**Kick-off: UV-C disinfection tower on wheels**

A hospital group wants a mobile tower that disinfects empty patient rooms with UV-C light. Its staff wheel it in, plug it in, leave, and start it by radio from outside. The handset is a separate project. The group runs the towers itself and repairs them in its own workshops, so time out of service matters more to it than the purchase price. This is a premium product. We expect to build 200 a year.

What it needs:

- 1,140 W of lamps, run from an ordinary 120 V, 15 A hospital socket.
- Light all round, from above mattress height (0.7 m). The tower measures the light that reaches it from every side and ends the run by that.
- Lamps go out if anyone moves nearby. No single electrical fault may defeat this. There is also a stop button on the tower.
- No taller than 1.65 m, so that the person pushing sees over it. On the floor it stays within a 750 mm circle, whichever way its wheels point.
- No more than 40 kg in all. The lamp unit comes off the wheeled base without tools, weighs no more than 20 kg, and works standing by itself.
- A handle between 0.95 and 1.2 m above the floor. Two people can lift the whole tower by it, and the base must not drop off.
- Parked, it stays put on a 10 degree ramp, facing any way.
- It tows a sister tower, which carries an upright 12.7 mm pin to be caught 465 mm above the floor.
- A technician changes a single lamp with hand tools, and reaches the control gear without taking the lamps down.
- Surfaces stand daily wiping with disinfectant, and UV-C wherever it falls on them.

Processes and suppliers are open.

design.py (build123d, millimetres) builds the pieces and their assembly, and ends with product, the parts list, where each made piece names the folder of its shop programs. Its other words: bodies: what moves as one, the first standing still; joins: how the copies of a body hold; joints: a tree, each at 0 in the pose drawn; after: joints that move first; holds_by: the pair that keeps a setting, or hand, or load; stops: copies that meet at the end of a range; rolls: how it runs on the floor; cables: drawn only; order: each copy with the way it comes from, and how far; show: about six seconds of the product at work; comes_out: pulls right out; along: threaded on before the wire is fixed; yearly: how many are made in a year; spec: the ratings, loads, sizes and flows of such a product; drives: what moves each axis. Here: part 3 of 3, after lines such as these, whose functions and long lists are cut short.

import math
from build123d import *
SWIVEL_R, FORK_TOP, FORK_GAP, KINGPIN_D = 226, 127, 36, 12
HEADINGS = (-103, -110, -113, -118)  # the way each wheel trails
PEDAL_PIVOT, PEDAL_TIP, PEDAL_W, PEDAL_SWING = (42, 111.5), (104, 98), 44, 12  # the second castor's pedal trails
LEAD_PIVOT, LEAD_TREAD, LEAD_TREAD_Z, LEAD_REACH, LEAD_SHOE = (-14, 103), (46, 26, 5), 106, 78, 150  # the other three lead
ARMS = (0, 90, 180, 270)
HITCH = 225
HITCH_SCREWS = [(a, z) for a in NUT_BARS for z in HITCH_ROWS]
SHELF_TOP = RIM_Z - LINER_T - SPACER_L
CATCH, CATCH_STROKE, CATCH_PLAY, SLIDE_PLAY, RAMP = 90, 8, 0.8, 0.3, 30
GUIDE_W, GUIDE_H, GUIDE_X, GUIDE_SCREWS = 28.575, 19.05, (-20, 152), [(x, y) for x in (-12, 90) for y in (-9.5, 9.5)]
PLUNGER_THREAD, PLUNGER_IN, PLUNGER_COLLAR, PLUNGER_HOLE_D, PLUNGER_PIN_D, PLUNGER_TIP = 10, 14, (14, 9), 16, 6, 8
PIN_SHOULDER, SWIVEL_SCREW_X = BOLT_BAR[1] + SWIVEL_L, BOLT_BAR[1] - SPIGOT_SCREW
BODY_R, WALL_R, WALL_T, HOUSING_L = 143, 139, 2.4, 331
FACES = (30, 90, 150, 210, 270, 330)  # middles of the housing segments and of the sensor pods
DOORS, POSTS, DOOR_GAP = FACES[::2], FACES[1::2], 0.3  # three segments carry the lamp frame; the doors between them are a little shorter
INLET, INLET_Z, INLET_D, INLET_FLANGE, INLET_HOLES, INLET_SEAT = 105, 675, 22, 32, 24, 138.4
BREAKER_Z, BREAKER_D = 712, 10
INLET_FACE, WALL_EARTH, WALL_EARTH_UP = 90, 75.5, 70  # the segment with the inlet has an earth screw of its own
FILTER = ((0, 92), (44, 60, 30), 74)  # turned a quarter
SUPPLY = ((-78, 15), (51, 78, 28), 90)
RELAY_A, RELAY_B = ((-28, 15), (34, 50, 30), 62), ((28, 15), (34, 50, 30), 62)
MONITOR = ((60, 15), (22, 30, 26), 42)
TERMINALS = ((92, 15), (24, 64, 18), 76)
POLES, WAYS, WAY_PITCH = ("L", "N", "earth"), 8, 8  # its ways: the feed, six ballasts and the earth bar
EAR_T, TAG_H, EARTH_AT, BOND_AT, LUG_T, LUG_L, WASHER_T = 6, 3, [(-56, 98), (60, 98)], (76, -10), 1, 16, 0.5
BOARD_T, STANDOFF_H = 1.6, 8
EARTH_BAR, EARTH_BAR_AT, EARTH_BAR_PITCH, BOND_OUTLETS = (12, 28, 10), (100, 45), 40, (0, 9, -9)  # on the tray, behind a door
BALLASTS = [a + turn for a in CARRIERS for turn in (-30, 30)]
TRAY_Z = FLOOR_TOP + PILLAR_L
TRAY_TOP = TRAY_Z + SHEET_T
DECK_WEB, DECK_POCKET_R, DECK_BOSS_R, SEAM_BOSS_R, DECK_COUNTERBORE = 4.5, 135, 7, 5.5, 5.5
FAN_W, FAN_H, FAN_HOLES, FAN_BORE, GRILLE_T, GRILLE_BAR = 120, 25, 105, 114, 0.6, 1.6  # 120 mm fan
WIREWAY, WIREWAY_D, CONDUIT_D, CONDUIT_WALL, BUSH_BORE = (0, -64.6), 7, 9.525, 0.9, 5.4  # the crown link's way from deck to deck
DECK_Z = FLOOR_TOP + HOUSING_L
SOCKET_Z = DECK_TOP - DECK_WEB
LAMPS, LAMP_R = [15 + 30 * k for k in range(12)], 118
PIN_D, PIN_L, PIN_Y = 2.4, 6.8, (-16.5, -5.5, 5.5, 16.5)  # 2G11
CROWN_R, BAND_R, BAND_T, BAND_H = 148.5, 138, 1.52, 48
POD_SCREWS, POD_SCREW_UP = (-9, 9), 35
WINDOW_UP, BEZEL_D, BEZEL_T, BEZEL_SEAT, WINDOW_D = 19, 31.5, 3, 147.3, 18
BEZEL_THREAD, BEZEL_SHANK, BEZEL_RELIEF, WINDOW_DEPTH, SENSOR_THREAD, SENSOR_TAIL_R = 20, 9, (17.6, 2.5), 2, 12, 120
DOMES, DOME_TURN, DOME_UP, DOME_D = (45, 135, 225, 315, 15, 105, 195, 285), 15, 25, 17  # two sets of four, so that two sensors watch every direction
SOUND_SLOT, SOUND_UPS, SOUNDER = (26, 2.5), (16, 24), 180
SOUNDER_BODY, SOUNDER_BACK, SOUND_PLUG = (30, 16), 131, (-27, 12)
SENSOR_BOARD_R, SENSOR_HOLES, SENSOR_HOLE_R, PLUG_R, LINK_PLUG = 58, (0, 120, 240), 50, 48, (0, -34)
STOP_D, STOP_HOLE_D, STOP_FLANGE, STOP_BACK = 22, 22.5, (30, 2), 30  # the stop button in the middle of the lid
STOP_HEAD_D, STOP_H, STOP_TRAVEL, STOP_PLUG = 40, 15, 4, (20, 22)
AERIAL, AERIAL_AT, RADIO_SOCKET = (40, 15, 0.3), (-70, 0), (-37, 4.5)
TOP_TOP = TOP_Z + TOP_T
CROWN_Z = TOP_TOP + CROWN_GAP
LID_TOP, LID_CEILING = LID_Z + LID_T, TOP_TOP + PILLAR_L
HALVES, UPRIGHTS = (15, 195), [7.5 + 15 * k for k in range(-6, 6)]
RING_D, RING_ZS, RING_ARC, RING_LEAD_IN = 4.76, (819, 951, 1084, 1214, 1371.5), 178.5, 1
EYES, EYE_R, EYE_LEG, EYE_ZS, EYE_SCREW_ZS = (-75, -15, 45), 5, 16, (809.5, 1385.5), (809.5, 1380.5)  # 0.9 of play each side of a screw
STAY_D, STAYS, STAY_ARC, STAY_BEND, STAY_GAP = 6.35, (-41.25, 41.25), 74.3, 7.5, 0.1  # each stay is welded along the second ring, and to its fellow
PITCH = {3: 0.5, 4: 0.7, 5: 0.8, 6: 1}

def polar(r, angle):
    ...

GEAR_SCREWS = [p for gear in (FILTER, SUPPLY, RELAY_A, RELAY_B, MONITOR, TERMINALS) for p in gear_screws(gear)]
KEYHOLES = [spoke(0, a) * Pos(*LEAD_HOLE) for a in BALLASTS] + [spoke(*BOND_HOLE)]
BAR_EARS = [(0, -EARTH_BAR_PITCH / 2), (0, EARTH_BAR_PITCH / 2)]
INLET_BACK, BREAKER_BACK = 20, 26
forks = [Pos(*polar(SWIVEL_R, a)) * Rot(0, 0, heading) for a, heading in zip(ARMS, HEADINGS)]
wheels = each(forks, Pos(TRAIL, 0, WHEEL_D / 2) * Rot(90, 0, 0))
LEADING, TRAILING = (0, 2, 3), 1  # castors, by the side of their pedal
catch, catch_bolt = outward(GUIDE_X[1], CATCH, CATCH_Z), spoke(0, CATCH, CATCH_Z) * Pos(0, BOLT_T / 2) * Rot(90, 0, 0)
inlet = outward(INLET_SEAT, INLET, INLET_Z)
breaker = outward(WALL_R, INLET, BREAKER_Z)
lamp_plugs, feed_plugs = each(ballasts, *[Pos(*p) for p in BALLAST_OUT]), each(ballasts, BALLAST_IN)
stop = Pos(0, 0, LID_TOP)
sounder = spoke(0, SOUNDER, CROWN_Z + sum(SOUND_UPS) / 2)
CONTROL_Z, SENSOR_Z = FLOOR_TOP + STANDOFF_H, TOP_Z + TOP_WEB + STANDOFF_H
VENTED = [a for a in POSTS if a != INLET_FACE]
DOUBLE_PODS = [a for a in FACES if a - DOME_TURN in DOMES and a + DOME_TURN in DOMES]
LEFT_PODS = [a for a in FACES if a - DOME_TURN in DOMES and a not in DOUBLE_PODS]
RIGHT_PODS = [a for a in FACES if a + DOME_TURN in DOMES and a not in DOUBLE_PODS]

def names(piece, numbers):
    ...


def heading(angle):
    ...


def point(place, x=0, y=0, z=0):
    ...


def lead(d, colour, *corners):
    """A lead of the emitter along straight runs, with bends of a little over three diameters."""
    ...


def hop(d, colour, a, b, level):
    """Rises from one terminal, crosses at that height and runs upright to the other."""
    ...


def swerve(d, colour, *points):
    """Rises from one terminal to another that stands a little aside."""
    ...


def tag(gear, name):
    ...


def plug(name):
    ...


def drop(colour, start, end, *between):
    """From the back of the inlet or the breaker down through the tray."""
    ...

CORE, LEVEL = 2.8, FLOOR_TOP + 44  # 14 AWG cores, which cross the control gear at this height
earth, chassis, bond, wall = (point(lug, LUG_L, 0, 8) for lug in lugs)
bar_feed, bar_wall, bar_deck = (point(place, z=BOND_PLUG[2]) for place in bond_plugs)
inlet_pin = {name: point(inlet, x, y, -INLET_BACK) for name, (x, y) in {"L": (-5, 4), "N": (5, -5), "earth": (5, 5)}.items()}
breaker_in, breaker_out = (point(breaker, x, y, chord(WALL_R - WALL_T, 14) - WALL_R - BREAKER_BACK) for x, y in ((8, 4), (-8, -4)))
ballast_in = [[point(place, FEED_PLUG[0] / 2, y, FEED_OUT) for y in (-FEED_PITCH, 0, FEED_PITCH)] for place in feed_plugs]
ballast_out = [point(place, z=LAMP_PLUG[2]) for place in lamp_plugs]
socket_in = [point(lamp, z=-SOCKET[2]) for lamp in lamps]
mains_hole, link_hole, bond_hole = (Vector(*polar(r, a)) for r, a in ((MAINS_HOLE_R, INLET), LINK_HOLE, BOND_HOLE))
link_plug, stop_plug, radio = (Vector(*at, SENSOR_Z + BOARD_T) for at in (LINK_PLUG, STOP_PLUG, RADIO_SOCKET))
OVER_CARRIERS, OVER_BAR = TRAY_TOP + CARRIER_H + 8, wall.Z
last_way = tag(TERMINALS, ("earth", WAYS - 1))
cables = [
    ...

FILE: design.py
    lead(CORE, "black", inlet_pin["L"], point(inlet, -5, 4, -INLET_BACK - 22), point(breaker, 8, 4, -INLET_BACK - 22.6), breaker_in),
    drop("black", breaker_out, tag(FILTER, "L in")),
    drop("white", inlet_pin["N"], tag(FILTER, "N in")),
    drop("green", inlet_pin["earth"], earth, (mains_hole.X - 9, mains_hole.Y, TRAY_TOP + 15), (mains_hole.X - 9, mains_hole.Y, LEVEL), (earth.X, earth.Y, LEVEL)),
    hop(CORE, "black", tag(FILTER, "L out"), tag(RELAY_A, "in"), LEVEL),
    hop(CORE, "black", tag(RELAY_A, "out"), tag(RELAY_B, "in"), LEVEL),
    hop(CORE, "black", tag(RELAY_B, "out"), tag(MONITOR, "in"), LEVEL),
    hop(CORE, "black", tag(MONITOR, "out"), tag(TERMINALS, ("L", 0)), LEVEL),
    hop(CORE, "white", tag(FILTER, "N out"), tag(TERMINALS, ("N", 0)), LEVEL),
    hop(CORE, "green", chassis, tag(TERMINALS, ("earth", 0)), LEVEL + 3),
    lead(CORE, "green", last_way, (last_way.X, last_way.Y, LEVEL - 3), bond_hole + (0, 0, LEVEL - 3), bond_hole + (0, 0, OVER_BAR), (bar_feed.X, bar_feed.Y, OVER_BAR), bar_feed),
    lead(CORE, "green", wall, wall - Vector(heading(WALL_EARTH)) * 10, (*polar(BODY_R - 18, EARTH_BAR_AT[1] + 10), OVER_BAR), (bar_wall.X, bar_wall.Y, OVER_BAR), bar_wall),
    hop(CORE, "green", bond, bar_deck, OVER_CARRIERS),
    hop(2, "black", tag(FILTER, "L supply"), tag(SUPPLY, "L"), LEVEL + 5),
    hop(2, "white", tag(FILTER, "N supply"), tag(SUPPLY, "N"), LEVEL + 5),
    hop(3, "red", tag(SUPPLY, "out"), plug("supply"), LEVEL),
    hop(2.5, "red", tag(RELAY_A, "coil"), plug("relay A"), LEVEL),
    hop(2.5, "red", tag(RELAY_B, "coil"), plug("relay B"), LEVEL),
    hop(2.5, "grey", tag(MONITOR, "signal"), plug("monitor"), LEVEL),
    *[hop(2, colour, tag(TERMINALS, (pole, len(BALLASTS) - k)), end, LEVEL - 6)
      for k, ends in enumerate(ballast_in) for pole, colour, end in zip(POLES, ("black", "white", "green"), ends)],
    *[swerve(4, "white", ballast_out[k], socket_in[k]) for k in range(0, 12, 2)],
    *[hop(4, "white", ballast_out[k], socket_in[k], DECK_Z - 16) for k in range(1, 12, 2)],
    *[lead(1.5, colour, (36 + x, -57, SOCKET_Z - FAN_H), (36 + x, -57, OVER_CARRIERS), link_hole + (5 + x, 0, OVER_CARRIERS), link_hole + (5 + x, 0, LEVEL),
           (plug("fan").X + x, plug("fan").Y, LEVEL), plug("fan") + (x, 0, 0)) for colour, x in (("red", -2), ("black", 0), ("yellow", 2))],
    *[lead(1.2, colour, point(sounder, SOUNDER_BACK, -SOUND_PLUG[1] - y), (SOUND_PLUG[0], SOUND_PLUG[1] + y, sounder.position.Z), (SOUND_PLUG[0], SOUND_PLUG[1] + y, SENSOR_Z + BOARD_T))
      for colour, y in (("red", 1), ("black", -1))],
    lead(4.5, "white", plug("crown"), plug("crown") + (0, 0, 15), link_hole + (-3, 2, TRAY_Z - 8), link_hole + (-3, 2, OVER_CARRIERS), (*WIREWAY, OVER_CARRIERS),
         (*WIREWAY, TOP_TOP + 32), (*LINK_PLUG, TOP_TOP + 32), link_plug),
    *[lead(2.5, "grey", (*polar(SENSOR_TAIL_R, a), CROWN_Z + up), (*polar(PLUG_R, a), CROWN_Z + up), (*polar(PLUG_R, a), SENSOR_Z + BOARD_T))
      for angles, up in ((FACES, WINDOW_UP), (DOMES, DOME_UP)) for a in angles],
    # The leads of stop button and aerial lie in loops, so that the lid can be raised to plug them
    *[lead(1.5, colour, point(stop, x, 0, -STOP_BACK), *[(*at, TOP_TOP + 5) for at in ((x, 0), (x, 90 - x), (STOP_PLUG[0] - x, 90 - x), (STOP_PLUG[0] - x, STOP_PLUG[1]))],
           stop_plug - (x, 0, 0)) for colour, x in (("orange", 3.75), ("black", 1.25), ("red", -1.25), ("red", -3.75))],
    lead(1.1, "black", (*AERIAL_AT, LID_CEILING - AERIAL[2]), (*AERIAL_AT, TOP_TOP + 40), (-60, -60, TOP_TOP + 40), (*RADIO_SOCKET, TOP_TOP + 5), radio),
]

ABOVE, BELOW = [0, 0, 1], [0, 0, -1]


def put(what, way=None, travel=40, **more):
    step = {"put": [what] if isinstance(what, str) else what, **more}
    return {**step, "from": way, "travel": travel} if way else step


def radially(piece, angles, first=1, travel=40, turn=0):
    """One step for each copy, which comes along its own radius."""
    return [put(f"{piece}-{first + k}", heading(a + turn), travel) for k, a in enumerate(angles)]


def guard_half(h):
    """The steps and welds of one half of the guard: crossed wires are resistance welded; sleeves, stays and hoop get TIG fillets."""
    angle, n = HALVES[h], len(RING_ZS)
    upright, ring, sleeve, eye, stay = (names(piece, range(h * count + 1, (h + 1) * count + 1)) for piece, count in
                                        (("Guard upright", len(UPRIGHTS)), ("Guard ring", n), ("Ring sleeve", n), ("Guard eye", 2 * len(EYES)), ("Hoop stay", 2)))
    hoop, low, high = f"Hoop-{h + 1}", eye[:len(EYES)], eye[len(EYES):]
    steps = [put(upright), put(ring, heading(angle), 200), put(low, BELOW), put(high, ABOVE), put(sleeve, heading(angle + 180)),
             *[put(s, heading(angle + a), 60) for s, a in zip(stay, STAYS)], put(hoop, heading(angle), 220)]
    welds = ([(u, r) for u in upright for r in ring] + [(e, ring[0]) for e in low] + [(e, ring[-1]) for e in high] + list(zip(sleeve, ring))
             + [(u, stay[a > 0]) for u, a in zip(upright[1:-1], UPRIGHTS[1:-1])] + [(s, other) for s in stay for other in (ring[1], hoop)] + [stay])
    return {"group": f"guard {h + 1}", "steps": steps}, [[a, b, "weld"] for a, b in welds]


def castor(k):
    """Plate, fork, hub and tyre."""
    kind, number = ("Braked castor", 1) if k == TRAILING else ("Castor", LEADING.index(k) + 1)
    return [f"{kind} {part}-{number}" for part in ("plate", "fork", "hub", "tyre")]


# Each castor's brake: joint, body, pedal, pivot, and its axis from the wheel's heading
BRAKES = {TRAILING: ("brake", "pedal", "Brake pedal-1", PEDAL_PIVOT, 90),
          **{k: (f"brake {k + 1}", f"pedal {k + 1}", f"Castor pedal-{n + 1}", LEAD_PIVOT, -90) for n, k in enumerate(LEADING)}}


def housing_screws(faces, lower):
    """The two screws at one end of each segment; those in the deck slip in between the lamp frame's decks."""
    numbers = [FACES.index(a) + 1 for a in faces]
    if lower:
        return [put(names("Floor screw", numbers) + names("Lower bead screw", numbers), BELOW)]
    return [put([f"Deck screw-{k}", f"Upper bead screw-{k}"], path=[[0, 0, 35], [*polar(40, a), 0]]) for k, a in zip(numbers, faces)]


def door(face):
    """A segment between two others: its plain edge tucks under one bead, and its own bead swings shut over the next segment."""
    return put(f"Door segment-{DOORS.index(face) + 1}", turn={"at": [*polar(WALL_R, face - 28), 0], "axis": ABOVE, "angle": -8}, path=[[*polar(5, face + 56), 0], [*polar(60, face), 0]])


def lamp_plug(k):
    """It comes through the nearest opening."""
    at = lamp_plugs[k].position
    opening = min((Vector(*polar(BODY_R + 25, a), at.Z) for a in DOORS), key=lambda p: (p - at).length)
    return put(f"Lamp plug-{k + 1}", path=[[0, 0, 20], list(opening - at)])


guards = [guard_half(h) for h in range(2)]
pods = [(f"{kind} pod-{k + 1}", a) for kind, angles in (("Double", DOUBLE_PODS), ("Left", LEFT_PODS), ("Right", RIGHT_PODS)) for k, a in enumerate(angles)]
# The terminal block is wired and torqued before the tray covers it. Its leads end in plugs, and those of inlet segment and lamp frame are plugged through the doors' openings
emitter_steps = [
    put("Emitter floor-1"), put("Catch stud-1", BELOW), put("Stud screw-1", ABOVE),
    put(names("Pillar", 4), ABOVE), put(names("Chassis screw", 4), BELOW), put(names("Foot", 6), BELOW), put(names("Foot screw", 6), BELOW),
    put(["Mains filter-1", "Power supply-1", *names("Lamp relay", 2), "Current monitor-1", "Terminal block-1", *names("Toothed washer", 2)], ABOVE),
    put(names("Gear screw", len(GEAR_SCREWS)), BELOW), put(names("Earth lug", 2), ABOVE), put(names("Earth screw", 2), ABOVE),
    put("@control", ABOVE), put(names("Standoff screw", 5), BELOW),
    put("@tray", ABOVE), put([*names("Tray screw", 4), "Bond plug-1"], ABOVE), *radially("Ballast", BALLASTS),
    *[put(names("Ballast screw", (2 * k + 1, 2 * k + 2)), heading(a)) for k, a in enumerate(BALLASTS)], *radially("Feed plug", BALLASTS),
    *[put("@inlet" if a == INLET_FACE else f"Vent segment-{VENTED.index(a) + 1}", heading(a), 60) for a in POSTS], *housing_screws(POSTS, lower=True),
    put("@lamp frame", ABOVE), *housing_screws(POSTS, lower=False), *[lamp_plug(k) for k in range(len(LAMPS))],
    *[put(name, path=[[0, 0, 10], [*polar(70, DOORS[0] + 10), 0]]) for name in names("Bond plug", (2, 3))],
    *[door(a) for a in DOORS], *housing_screws(DOORS, lower=True), *housing_screws(DOORS, lower=False),
    *[put([f"Lamp base-{k + 1}", f"Lamp tube-{k + 1}"], path=[[0, 0, DECK_WEB + PIN_L + 0.5], [*polar(70, a), 0]]) for k, a in enumerate(LAMPS)],
    *[put(f"@guard {h + 1}", heading(a), 220) for h, a in enumerate(HALVES)],
    *radially("Guard screw", [a + e for a in HALVES for _ in EYE_ZS for e in EYES]),
]
emitter_groups = [
    {"group": "control", "steps": [put("Control board-1"), put(names("Standoff", 5), BELOW), put(names("Board nut", 5), ABOVE)]},
    *[{"group": f"carrier {k + 1}", "steps": [put(f"Ballast carrier-{k + 1}"), *[step for b in (2 * k, 2 * k + 1) for step in (
        put(f"Carrier nut-{3 * b + 1}", ABOVE), put(names("Carrier nut", (3 * b + 2, 3 * b + 3)), heading(BALLASTS[b] + 180)))]]} for k in range(3)],
    {"group": "tray", "steps": [put("Ballast tray-1"), put([*names("Lead grommet", len(KEYHOLES)), "Link grommet-1", "Mains grommet-1"], ABOVE, 10),
                                *[put(f"@carrier {k + 1}", ABOVE) for k in range(3)], put("Earth bar-1", ABOVE), put(names("Carrier screw", 6) + names("Bar screw", 2), BELOW)]},
    {"group": "inlet", "steps": [put("Inlet segment-1"), put("Mains inlet-1", heading(INLET)), put(names("Inlet screw", 4), heading(INLET)),
                                 put(names("Inlet nut", 4), heading(INLET + 180)),
                                 put("Breaker-1", heading(INLET + 180)), put("Breaker nut-1", heading(INLET)), put("Wall earth screw-1", heading(WALL_EARTH)),
                                 *[put(name, heading(WALL_EARTH + 180)) for name in ("Toothed washer-4", "Earth lug-4", "Earth nut-1")]]},
    {"group": "clips", "steps": [put("Clip ring-1"), put(names("Clip nut", 12), BELOW), put(names("Lamp clip", 12), ABOVE), put(names("Clip screw", 12), ABOVE)]},
    {"group": "top", "steps": [put("Top deck-1"), put("Cable bush-2", ABOVE), put(names("Pillar", range(5, 11)), ABOVE), put(names("Pillar screw", 6), BELOW),
                               put(names("Standoff", (6, 7, 8)), ABOVE), put("Sensor board-1", ABOVE), put(names("Board screw", 3), ABOVE)]},
    {"group": "sensor ring", "steps": [put("Crown band-1"), put("Sounder-1", heading(SOUNDER + 180)), *[put(name, heading(a)) for name, a in pods],
                                       *radially("Pod screw", [a + turn for a in FACES for turn in POD_SCREWS], turn=180),
                                       *radially("Sensor bezel", FACES), *radially("UV sensor", FACES), *radially("Motion sensor", DOMES)]},
    {"group": "lid", "steps": [put("Crown lid-1"), put(["Stop body-1", "Stop head-1"], ABOVE), put(["Stop nut-1", "Aerial-1"], BELOW)]},
    {"group": "lamp frame", "steps": [
        put("Lamp deck-1"), put("Cable bush-1", BELOW), put([*names("Lamp socket", 12), "Toothed washer-3"], BELOW),
        put("Earth lug-3", BELOW), put([*names("Socket screw", 24), "Earth screw-3"], BELOW),
        put(names("Lower rod", 4), ABOVE), put(names("Rod screw", 4), BELOW), put(["Fan frame-1", "Fan rotor-1"], BELOW),
        put("Fan guard-1", BELOW), put(names("Fan screw", 4), BELOW),
        put(names("Rod stud", 4), ABOVE), put("@clips", ABOVE), put(names("Upper rod", 4), ABOVE), put("Link conduit-1", ABOVE), put("Reflector-1", ABOVE, 560),
        put("@top", ABOVE), put(names("Rod screw", range(5, 9)), ABOVE), put("@sensor ring", ABOVE, 70),
        put("@lid", ABOVE), put(names("Crown screw", 6), ABOVE), put(names("Lid screw", 6), ABOVE)]},
    *[group for group, _ in guards],
    {"group": "emitter", "steps": emitter_steps},
]
SLIDING, TURNING = ["Catch bolt-1", "Swivel screw-1"], ["Catch pin-1", "Catch swivel-1"]
OVER_FORKS = {1: 105, 5: 0, 6: 180, 12: 180, 14: 0, 15: 180}  # these castor screws slip in from the side; on the bench the fork is swivelled out of the way
order = [
    {"group": "flange", "steps": [put("Drum flange-1"), put(names("Flange nut", 8), ABOVE)]},
    {"group": "drum", "steps": [put("Drum-1"), put("Seat shelf-1", ABOVE, 120), put("@flange", BELOW, 60)]},
    *[{"group": f"outrigger {k}", "steps": [put(f"Outrigger arm-{k}"), put(f"Outrigger rib-{k}", ABOVE), put(names("Rib screw", (2 * k - 1, 2 * k)), BELOW)]} for k in range(1, 5)],
    {"group": "hitch", "steps": [put("Hitch block-1"), put("Hitch tongue-1", heading(HITCH)), put(names("Tongue screw", 2), BELOW), put(names("Nut bar", 2), ABOVE, 50)]},
    {"group": "catch", "steps": [put("Catch guide-1"), put("Catch bolt-1", ABOVE)]},
    {"group": "plunger", "steps": [put(["Catch body-1", "Catch pin-1"]), put("Catch swivel-1", heading(CATCH + 180))]},
    *emitter_groups,
    put("@drum"), put("Wrap-1", ABOVE, 310), put("@hitch", heading(HITCH)), *radially("Hitch screw", [HITCH + a for a, _ in HITCH_SCREWS], turn=180),
    put("Hitch cover-1", ABOVE), put(names("Cover screw", 4), ABOVE),
    put("@catch", path=[[0, 0, -45], [*polar(sum(GUIDE_X) / 2, CATCH + 180), 0], [0, 0, -330]]), put(names("Guide screw", 4), ABOVE, 120),
    put("@plunger", heading(CATCH), 70), put("Swivel screw-1", ABOVE, 120),
    put(names("Liner spacer", 4), ABOVE, 110), put("Seat liner-1", ABOVE), put("Drum rim-1", ABOVE), put(names("Seat screw", 4), BELOW, 440),
    put("Base cross-1", BELOW, 60), *[put(f"@outrigger {k + 1}", heading(a), 90) for k, a in enumerate(ARMS)], put(names("Cross screw", 8), BELOW, 60),
    *[put([*castor(k), BRAKES[k][2]], BELOW) for k in range(4)],
    *[put(f"Castor screw-{k}", path=[[0, 0, -10.1], [*polar(50, a), 0], [0, 0, -140]]) for k, a in OVER_FORKS.items()],
    put(names("Castor screw", [k for k in range(1, 17) if k not in OVER_FORKS]), BELOW, 140),
    put("@emitter", ABOVE, 120, aside={name: [*polar(CATCH_STROKE, CATCH), 0] for name in SLIDING + TURNING}),
    put("Cord connector-1", heading(INLET)), put("Wall plug-1", ABOVE),
]


def made(folder, material, finish, **more):
    return {"folder": folder, "material": material, "finish": finish, **more}


def bought(name, finish, material, grams, **more):
    return {"bought": name, "finish": finish, "material": material, "grams": grams, **more}


def thread(male, d, pitch, start, end):
    return {"male": male, "d": d, "pitch": pitch, "from": start, "to": end}

def bought_gear(gear, *words):
    return bought(*words, threads=[thread(False, 4, PITCH[4], [0, s * gear[2] / 2, 0], [0, s * gear[2] / 2, EAR_T]) for s in (-1, 1)])


PLATE, SHEET, SECTION, STAINLESS, ACETAL = "aluminium 6061-T6", "aluminium 5052-H32", "aluminium 6063-T6", "stainless steel 304", "acetal (POM)"
CASTOR, BRAKED_CASTOR = (f"swivel castor with {side} total-lock brake (wheel and swivel) 102 x 32 mm, top plate 92 x 60, 80 kg" for side in ("leading", "trailing"))
LAMP, FAN = "UV-C lamp 95 W 253.7 nm, twin tube, 2G11", "axial fan 120 x 25, 12 V 4.8 W, brushless motor, 3000 rpm"
PLUNGER = "spring index plunger without rest position, M10 x 1, pin 6 threaded M5, stroke 8, 8 to 18 N"
BREAKER, STOP = "thermal circuit breaker 250 V 15 A, push to reset", "lit stop button 22 mm, latching, pull to release, normally closed, 24 V 3 A, lamp 12 V"
pod_thread = [thread(False, BEZEL_THREAD, 1.5, [BEZEL_SEAT, 0, WINDOW_UP], [BAND_R, 0, WINDOW_UP])]
# Threads in metal take a medium thread locker, except lock nuts and those that bond metal to earth (earth, bar, floor, deck, rod and guard screws).
# Lid and crown screws take a dry nylon patch in its place, as the liquid would crack the ASA lid.
screws = {"ISO4762 M3x20": ["Crown"], "ISO4762 M4x20": ["Upper bead"], "ISO4762 M4x30": ["Fan"], "ISO4762 M4x35": ["Pillar"], "ISO4762 M5x20": ["Deck"],
          "ISO4762 M5x110": ["Seat"], "ISO4762 M6x16": ["Rib", "Stud"], "ISO4762 M6x30": ["Cross"],
          "ISO7380 M3x5": ["Clip", "Swivel"], "ISO7380 M3x6": ["Board"], "ISO7380 M3x8": ["Socket", "Pod"], "ISO7380 M3x10": ["Cover", "Inlet", "Standoff"],
          "ISO7380 M4x6": ["Earth", "Ballast"], "ISO7380 M4x8": ["Carrier", "Foot", "Bar"], "ISO7380 M4x10": ["Tray", "Gear"],
          "ISO7380 M4x12": ["Lid", "Chassis", "Guide", "Wall earth"], "ISO7380 M4x16": ["Lower bead"], "ISO7380 M5x16": ["Tongue", "Rod", "Floor"], "ISO7380 M6x30": ["Hitch"]}
on_emitter = [name for group in emitter_groups for step in group["steps"] for name in step["put"] if name[0] != "@" and name not in ("Fan rotor-1", "Stop head-1")]

product = {
    "name": "UV-C disinfection tower",
    "yearly": 200,
    "pieces": {
        "Drum": made("drum", SHEET, "black paint"),
        "Wrap": made("wrap", "PET", "#c9d2d6 plastic"),  # self-adhesive, UV-stabilised film
        "Outrigger arm": made("outrigger_arm", PLATE, "aluminium"),
        "Outrigger rib": made("outrigger_rib", PLATE, "aluminium"),
        "Base cross": made("base_cross", "mild steel S235", "black paint"),
        "Drum flange": made("drum_flange", SHEET, "black paint"),
        "Seat shelf": made("seat_shelf", SHEET, "black paint"),
        "Seat liner": made("seat_liner", ACETAL, "black plastic"),
        "Liner spacer": made("liner_spacer", ACETAL, "black plastic"),
        "Drum rim": made("drum_rim", PLATE, "aluminium"),
        "Hitch block": made("hitch_block", "HDPE", "black plastic"),
        "Hitch cover": made("hitch_cover", STAINLESS, "stainless steel"),
        "Hitch tongue": made("hitch_tongue", STAINLESS, "stainless steel"),
        "Emitter floor": made("emitter_floor", SHEET, "aluminium"),
        "Pillar": made("pillar", PLATE, "aluminium"),
        "Control board": made("control_board", "FR4", "green plastic"),
        "Ballast tray": made("ballast_tray", SHEET, "aluminium"),
        "Ballast carrier": made("ballast_carrier", SHEET, "aluminium"),
        "Vent segment": made("vent_segment", SECTION, "aluminium"),
        "Inlet segment": made("inlet_segment", SECTION, "aluminium"),
        "Lamp deck": made("lamp_deck", PLATE, "aluminium"),
        "Reflector": made("reflector", "aluminium 1050-H14", "aluminium"),
        "Lower rod": made("lower_rod", PLATE, "aluminium"),
        "Upper rod": made("upper_rod", PLATE, "aluminium"),
        "Clip ring": made("clip_ring", SHEET, "aluminium"),
        "Top deck": made("top_deck", PLATE, "aluminium"),
        "Sensor board": made("sensor_board", "FR4", "green plastic"),
        "Crown band": made("crown_band", SHEET, "black paint"),
        "Double pod": made("double_pod", SECTION, "aluminium", threads=pod_thread),
        "Left pod": made("left_pod", SECTION, "aluminium", threads=pod_thread),
        "Right pod": made("right_pod", SECTION, "aluminium", threads=pod_thread),
        "Sensor bezel": made("sensor_bezel", "HDPE", "black plastic", threads=[thread(True, BEZEL_THREAD, 1.5, [0, 0, -BEZEL_RELIEF[1]], [0, 0, -BEZEL_SHANK])]),
        "Crown lid": made("crown_lid", "ASA", "black plastic"),
        "Guard upright": made("guard_upright", STAINLESS, "stainless steel"),
        "Guard ring": made("guard_ring", STAINLESS, "stainless steel"),
        "Ring sleeve": made("ring_sleeve", STAINLESS, "stainless steel"),
        "Guard eye": made("guard_eye", STAINLESS, "stainless steel"),
        "Hoop stay": made("hoop_stay", STAINLESS, "stainless steel"),
        "Hoop": made("hoop", STAINLESS, "stainless steel"),
        "Catch stud": made("catch_stud", "free-cutting steel 11SMnPb30", "nickel"),
        "Catch bolt": made("catch_bolt", STAINLESS, "stainless steel"),
        "Catch guide": made("catch_guide", PLATE, "aluminium"),
        "Nut bar": made("nut_bar", PLATE, "aluminium"),
        "Catch swivel": made("catch_swivel", "brass C360", "brass"),
        "Door segment": made("door_segment", SECTION, "aluminium"),
        "Link conduit": made("link_conduit", PLATE, "aluminium"),
        **{f"{kind} {part}": bought(name, *rest) for kind, name in (("Castor", CASTOR), ("Braked castor", BRAKED_CASTOR)) for part, *rest in (
            ("plate", "zinc steel", "steel", 160), ("fork", "#b4b8ba plastic", "PA6-GF30", 140), ("hub", "#8d9295 plastic", "PP", 90), ("tyre", "#55595c rubber", "TPU", 110))},
        "Brake pedal": bought(BRAKED_CASTOR, "#b4b8ba plastic", "PA6-GF30", 25),
        "Castor pedal": bought(CASTOR, "#b4b8ba plastic", "PA6-GF30", 20),
        "Catch body": bought(PLUNGER, "stainless steel", "stainless steel", 18, threads=[thread(True, PLUNGER_THREAD, 1, [0, 0, 0], [0, 0, -PLUNGER_IN])]),
        "Catch pin": bought(PLUNGER, "blackened steel", "steel", 22,
                            threads=[thread(True, 5, PITCH[5], [0, 0, PIN_SHOULDER - GUIDE_X[1]], [0, 0, PIN_SHOULDER - GUIDE_X[1] - PLUNGER_TIP])]),
        "Foot": bought("tapered screw-on foot 30 x 20 x 25 with steel washer", "black rubber", "rubber EPDM", 14),
        "Mains filter": bought_gear(FILTER, "mains filter 250 V 16 A", "zinc steel", "steel", 170),
        "Power supply": bought_gear(SUPPLY, "enclosed power supply 120 V to 12 V 25 W, fused", "aluminium", "aluminium", 160),
        "Lamp relay": bought_gear(RELAY_A, "power relay 250 V 30 A, normally open, coil 12 V 0.9 W", "black plastic", "PBT-GF30 V0", 80),
        "Current monitor": bought_gear(MONITOR, "current transformer 20 A, 1000:1", "blue plastic", "PBT-GF30 V0", 35),
        "Terminal block": bought_gear(TERMINALS, "distribution terminal block 3 x 8 ways, 250 V 25 A", "grey plastic", "PA6 V0", 55),
        "Earth bar": bought("earth bar with three outlets for locking plugs, 25 A", "brass", "brass", 28,
                            threads=[thread(False, 4, PITCH[4], [*at, 0], [*at, EAR_T]) for at in BAR_EARS]),
        "Bond plug": bought("locking earth plug, 1 pole, 25 A", "green plastic", "PA6 V0", 1),
        "Earth lug": bought("earth ring terminal M4", "brass", "copper", 3),
        "Standoff": bought("hexagon standoff M3 x 8, male-female", "brass", "brass", 2,
                           threads=[thread(True, 3, 0.5, [0, 0, 0], [0, 0, -5]), thread(False, 3, 0.5, [0, 0, STANDOFF_H], [0, 0, STANDOFF_H - 6])]),
        "Ballast": bought("electronic ballast 120 V for two 95 W UV-C lamps, thermally protected, with keyed sockets", "white paint", "steel", 480),
        "Mains inlet": bought("circular mains inlet, 3 poles, 250 V 20 A", "black plastic", "PA6-GF30 V0", 20, threads=[thread(True, INLET_D, 1, [0, 0, 14], [0, 0, 4])]),
        "Cord connector": bought("circular cord connector with cable clamp and sleeve, 3 poles, 250 V 20 A", "black plastic", "PA6-GF30 V0", 38,
                                 threads=[thread(False, INLET_D, 1, [0, 0, 5.5], [0, 0, 14])]),
        "Wall plug": bought("mains plug NEMA 5-15P, hospital grade, 125 V 15 A", "black plastic", "PA6 V0", 60),
        "Breaker": bought(BREAKER, "black plastic", "bakelite", 20, threads=[thread(True, BREAKER_D, 1, [0, 0, 5], [0, 0, -2])]),
        "Breaker nut": bought("knurled panel nut M10 x 1", "chrome", "brass", 1.4, threads=[thread(False, BREAKER_D, 1, [0, 0, 0], [0, 0, 3])]),
        "Stop body": bought(STOP, "black plastic", "PA6-GF30 V0", 22, threads=[thread(True, STOP_D, 1, [0, 0, 0], [0, 0, -15])]),
        "Stop head": bought(STOP, "red plastic", "PC", 10),
        "Stop nut": bought("panel nut M22 x 1", "black plastic", "PA6-GF30 V0", 1.2, threads=[thread(False, STOP_D, 1, [0, 0, 0], [0, 0, 4])]),
        "Aerial": bought("self-adhesive foil aerial 2.4 GHz, 40 x 15, coaxial lead with U.FL plug", "black plastic", "PET", 0.4),
        "Feed plug": bought("keyed angled locking plug, 3 poles, earth first, 250 V 10 A", "grey plastic", "PA6 V0", 2),
        "Lamp plug": bought("keyed plug, 4 poles, 600 V 5 A", "white plastic", "PA6 V0", 2),
        "Lamp socket": bought("lamp holder 2G11, 500 V 2 A", "white plastic", "ceramic", 25),
        "Lamp base": bought(LAMP, "#b9d3e6 plastic", "ceramic", 30),
        "Lamp tube": bought(LAMP, "#f4ffff plastic", "glass", 105),
        "Lamp clip": bought("spring support clip for a 2G11 lamp", "stainless steel", "stainless spring steel 301", 3, flexible=True),
        "Fan frame": bought(FAN, "black plastic", "PBT-GF30 V0", 110),
        "Fan rotor": bought(FAN, "black plastic", "PBT-GF30 V0", 50),
        "UV sensor": bought("UV-C sensor, SiC photodiode behind quartz, 3.3 V, M12 x 1", "#27383f plastic", "stainless steel", 18,
                            threads=[thread(True, SENSOR_THREAD, 1, [0, 0, 0], [0, 0, -20])]),
        "Motion sensor": bought("passive infrared motion sensor with dome lens, field 110 degrees, 3.3 V 5 mA, solid-state contact 24 V that opens on motion or loss of power, M12 x 1", "white plastic", "HDPE", 6,
                                threads=[thread(True, SENSOR_THREAD, 1, [0, 0, 0], [0, 0, -20])]),
        "Sounder": bought("piezo sounder 12 V 20 mA, 30 x 16, self-adhesive gasket", "black plastic", "PBT-GF30 V0", 3),
        "Fan guard": bought("punched sheet finger guard for a 120 mm fan", "zinc steel", "steel", 13),
        "Lead grommet": bought("split grommet for a 14 mm hole", "black rubber", "rubber EPDM", 0.8),
        "Link grommet": bought("grommet for a 24 mm hole", "black rubber", "rubber EPDM", 1.5),
        "Mains grommet": bought("grommet for a 36 mm hole", "black rubber", "rubber EPDM", 2.5),
        "Cable bush": bought("snap bush for a 7 mm hole, panels to 2 mm", "black plastic", "PA6 V0", 0.2),
        "Toothed washer": bought("toothed lock washer DIN 6797 A 4.3", "stainless steel", "stainless steel", 0.1),
        "Castor screw": bought("flanged button screw ISO 7380-2 M6 x 10", "stainless steel", "stainless steel", 4, threads=[thread(True, 6, 1, [0, 0, 0], [0, 0, -10])]),
        "Guard screw": bought("button screw ISO 7380 M5 x 12 with captive washer 13", "stainless steel", "stainless steel", 3, threads=[thread(True, 5, PITCH[5], [0, 0, 0], [0, 0, -11])]),
        **{name: {"bought": size, "finish": "stainless steel"} for name, size in (("Board nut", "ISO4032 M3"), ("Inlet nut", "ISO10511 M3"), ("Earth nut", "ISO10511 M4"))},
        **{name: {"bought": size, "finish": "zinc steel"} for name, size in (("Flange nut", "CLINCH M6"), ("Carrier nut", "CLINCH M4"), ("Clip nut", "CLINCH M3"))},
        "Rod stud": bought("threaded stud DIN 976 M5 x 25", "stainless steel", "stainless steel", 3.5, threads=[thread(True, 5, 0.8, [0, 0, 0], [0, 0, -25])]),
        **{f"{use} screw": {"bought": size, "finish": "stainless steel"} for size, uses in screws.items() for use in uses},
    },
    "bodies": {
        "base": ["Drum-1"],
        "emitter": on_emitter + ["Cord connector-1"],
        "fan rotor": ["Fan rotor-1"],
        "catch bolt": SLIDING,
        "catch pin": TURNING,
        "stop head": ["Stop head-1"],
        **{body: [pedal] for _, body, pedal, *_ in BRAKES.values()},
        **{f"fork {k + 1}": castor(k)[1:2] for k in range(4)},
        **{f"wheel {k + 1}": castor(k)[2:] for k in range(4)},
    },
    "joins": [
        ["Seat shelf-1", "Drum-1", "weld"],  # TIG stitches, before the drum is coated
        ["Drum flange-1", "Drum-1", "weld"],
        ["Wrap-1", "Drum-1", "glue"],
        ["Aerial-1", "Crown lid-1", "glue"],
        ["Sounder-1", "Crown band-1", "glue"],
        ["Reflector-1", "Lamp deck-1", "glue"],  # a bead of silicone against rattling; the seats carry the load
        ["Link conduit-1", "Lamp deck-1", "glue"],  # likewise
        ["Cable bush-1", "Lamp deck-1", "snap"],
        ["Cable bush-2", "Top deck-1", "snap"],
        *[[name, "Drum flange-1", "press"] for name in names("Flange nut", 8)],
        *[[f"Carrier nut-{k + 1}", f"Ballast carrier-{k // 6 + 1}", "press"] for k in range(18)],
        *[[f"Clip nut-{k}", "Clip ring-1", "press"] for k in range(1, 13)],
        *[weld for _, welds in guards for weld in welds],
        *[[f"Lamp base-{k}", f"Lamp socket-{k}", "press"] for k in range(1, 13)],  # spring contacts grip the pins
        *[[f"Lamp plug-{k + 1}", f"Ballast-{k // 2 + 1}", "press"] for k in range(12)],  # likewise
        *[[f"Feed plug-{k}", f"Ballast-{k}", "press"] for k in range(1, 7)],
        *[[name, "Earth bar-1", "press"] for name in names("Bond plug", 3)],
        *[[f"Lamp clip-{k}", f"Lamp tube-{k}", "clamp"] for k in range(1, 13)],
    ],
    "joints": [
        *[{"name": f"swivel {k + 1}", "type": "hinge", "on": "base", "moves": f"fork {k + 1}", "at": list(point(forks[k], z=FORK_TOP)), "axis": ABOVE} for k in range(4)],
        *[{"name": f"wheel {k + 1}", "type": "hinge", "on": f"fork {k + 1}", "moves": f"wheel {k + 1}", "at": list(point(wheels[k])), "axis": heading(HEADINGS[k] + 90)} for k in range(4)],
        *[{"name": joint, "type": "hinge", "on": f"fork {k + 1}", "moves": body, "at": list(point(forks[k], x, 0, z)), "axis": heading(HEADINGS[k] + turn),
           "range": [0, PEDAL_SWING], "holds_by": [pedal, castor(k)[1]]} for k, (joint, body, pedal, (x, z), turn) in BRAKES.items()],
        {"name": "catch", "type": "slide", "on": "base", "moves": "catch bolt", "at": list(point(catch)), "axis": heading(CATCH), "range": [0, CATCH_STROKE],
         "holds_by": ["Catch pin-1", "Catch body-1"]},
        {"name": "knob", "type": "hinge", "on": "catch bolt", "moves": "catch pin", "at": list(point(catch)), "axis": heading(CATCH)},  # turns freely
        {"name": "lift", "type": "turn-slide", "on": "base", "moves": "emitter", "at": [0, 0, SHELF_TOP], "axis": ABOVE, "range": {"slide": [0, 150]}, "comes_out": True,
         "after": {"catch": CATCH_STROKE}, "holds_by": "hand"},  # once seated, its rubber feet keep it from turning
        {"name": "stop", "type": "slide", "on": "emitter", "moves": "stop head", "at": list(point(stop)), "axis": BELOW, "range": [0, STOP_TRAVEL],
         "holds_by": ["Stop head-1", "Stop body-1"]},
        {"name": "fan", "type": "hinge", "on": "emitter", "moves": "fan rotor", "at": [0, 0, SOCKET_Z - FAN_H / 2], "axis": BELOW},  # clockwise from above: it blows up the reflector
    ],
    "stops": [*[{"joint": joint, "at": PEDAL_SWING, "between": [pedal, other]} for k, (joint, _, pedal, *_) in BRAKES.items() for other in (castor(k)[3], castor(k)[0])],
              *[{"joint": "catch", "at": end, "between": ["Catch pin-1", "Catch body-1"]} for end in (0, CATCH_STROKE)],
              *[{"joint": "stop", "at": end, "between": ["Stop head-1", "Stop body-1"]} for end in (0, STOP_TRAVEL)],
              {"joint": "lift.slide", "at": 0, "between": ["Foot-1", "Seat shelf-1"]}],
    "drives": [{"joint": "fan", "by": ["Fan frame-1", "Fan rotor-1"], "rated": 0.01, "peak": 0.02, "speed": 18000}],
    "rolls": {"along": heading(HEADINGS[TRAILING] + 180), "wheels": [[f"wheel {k + 1}", castor(k)[3]] for k in range(4)]},  # castors swing into line as it rolls
    "cables": cables,
    "order": order,
    "show": [
        {"move": {"roll": 300}, "seconds": 1.2},
        {"move": {f"swivel {k + 1}": 180 for k in range(4)}, "seconds": 0.8},
        {"move": {joint: PEDAL_SWING for joint, *_ in BRAKES.values()}, "seconds": 0.3},
        {"light": True, "move": {"fan": 3600}, "seconds": 2, "steady": True},
        {"light": False, "move": {"stop": STOP_TRAVEL}, "seconds": 0.2},
        {"move": {"catch": CATCH_STROKE}, "seconds": 0.3},
        {"move": {"lift.slide": 150, "lift.turn": 20}, "seconds": 0.9},
        {"move": {"lift.slide": 0, "lift.turn": 0}, "seconds": 0.7},
        {"move": {"catch": 0, "stop": 0}, "seconds": 0.2},
    ],
    "spec": {
        "grams": 30000,
        "size": [None, None, LID_TOP + STOP_H],
        "volts": 120, "watts": 1140,  # the lamps' rating; with the ballasts' loss it draws 1250 W
        "loads": [{"on": f"Hoop-{h + 1}", "newtons": 160, "way": ABOVE} for h in range(2)],  # the whole tower, lifted by its hoop with the catch in
    },
}
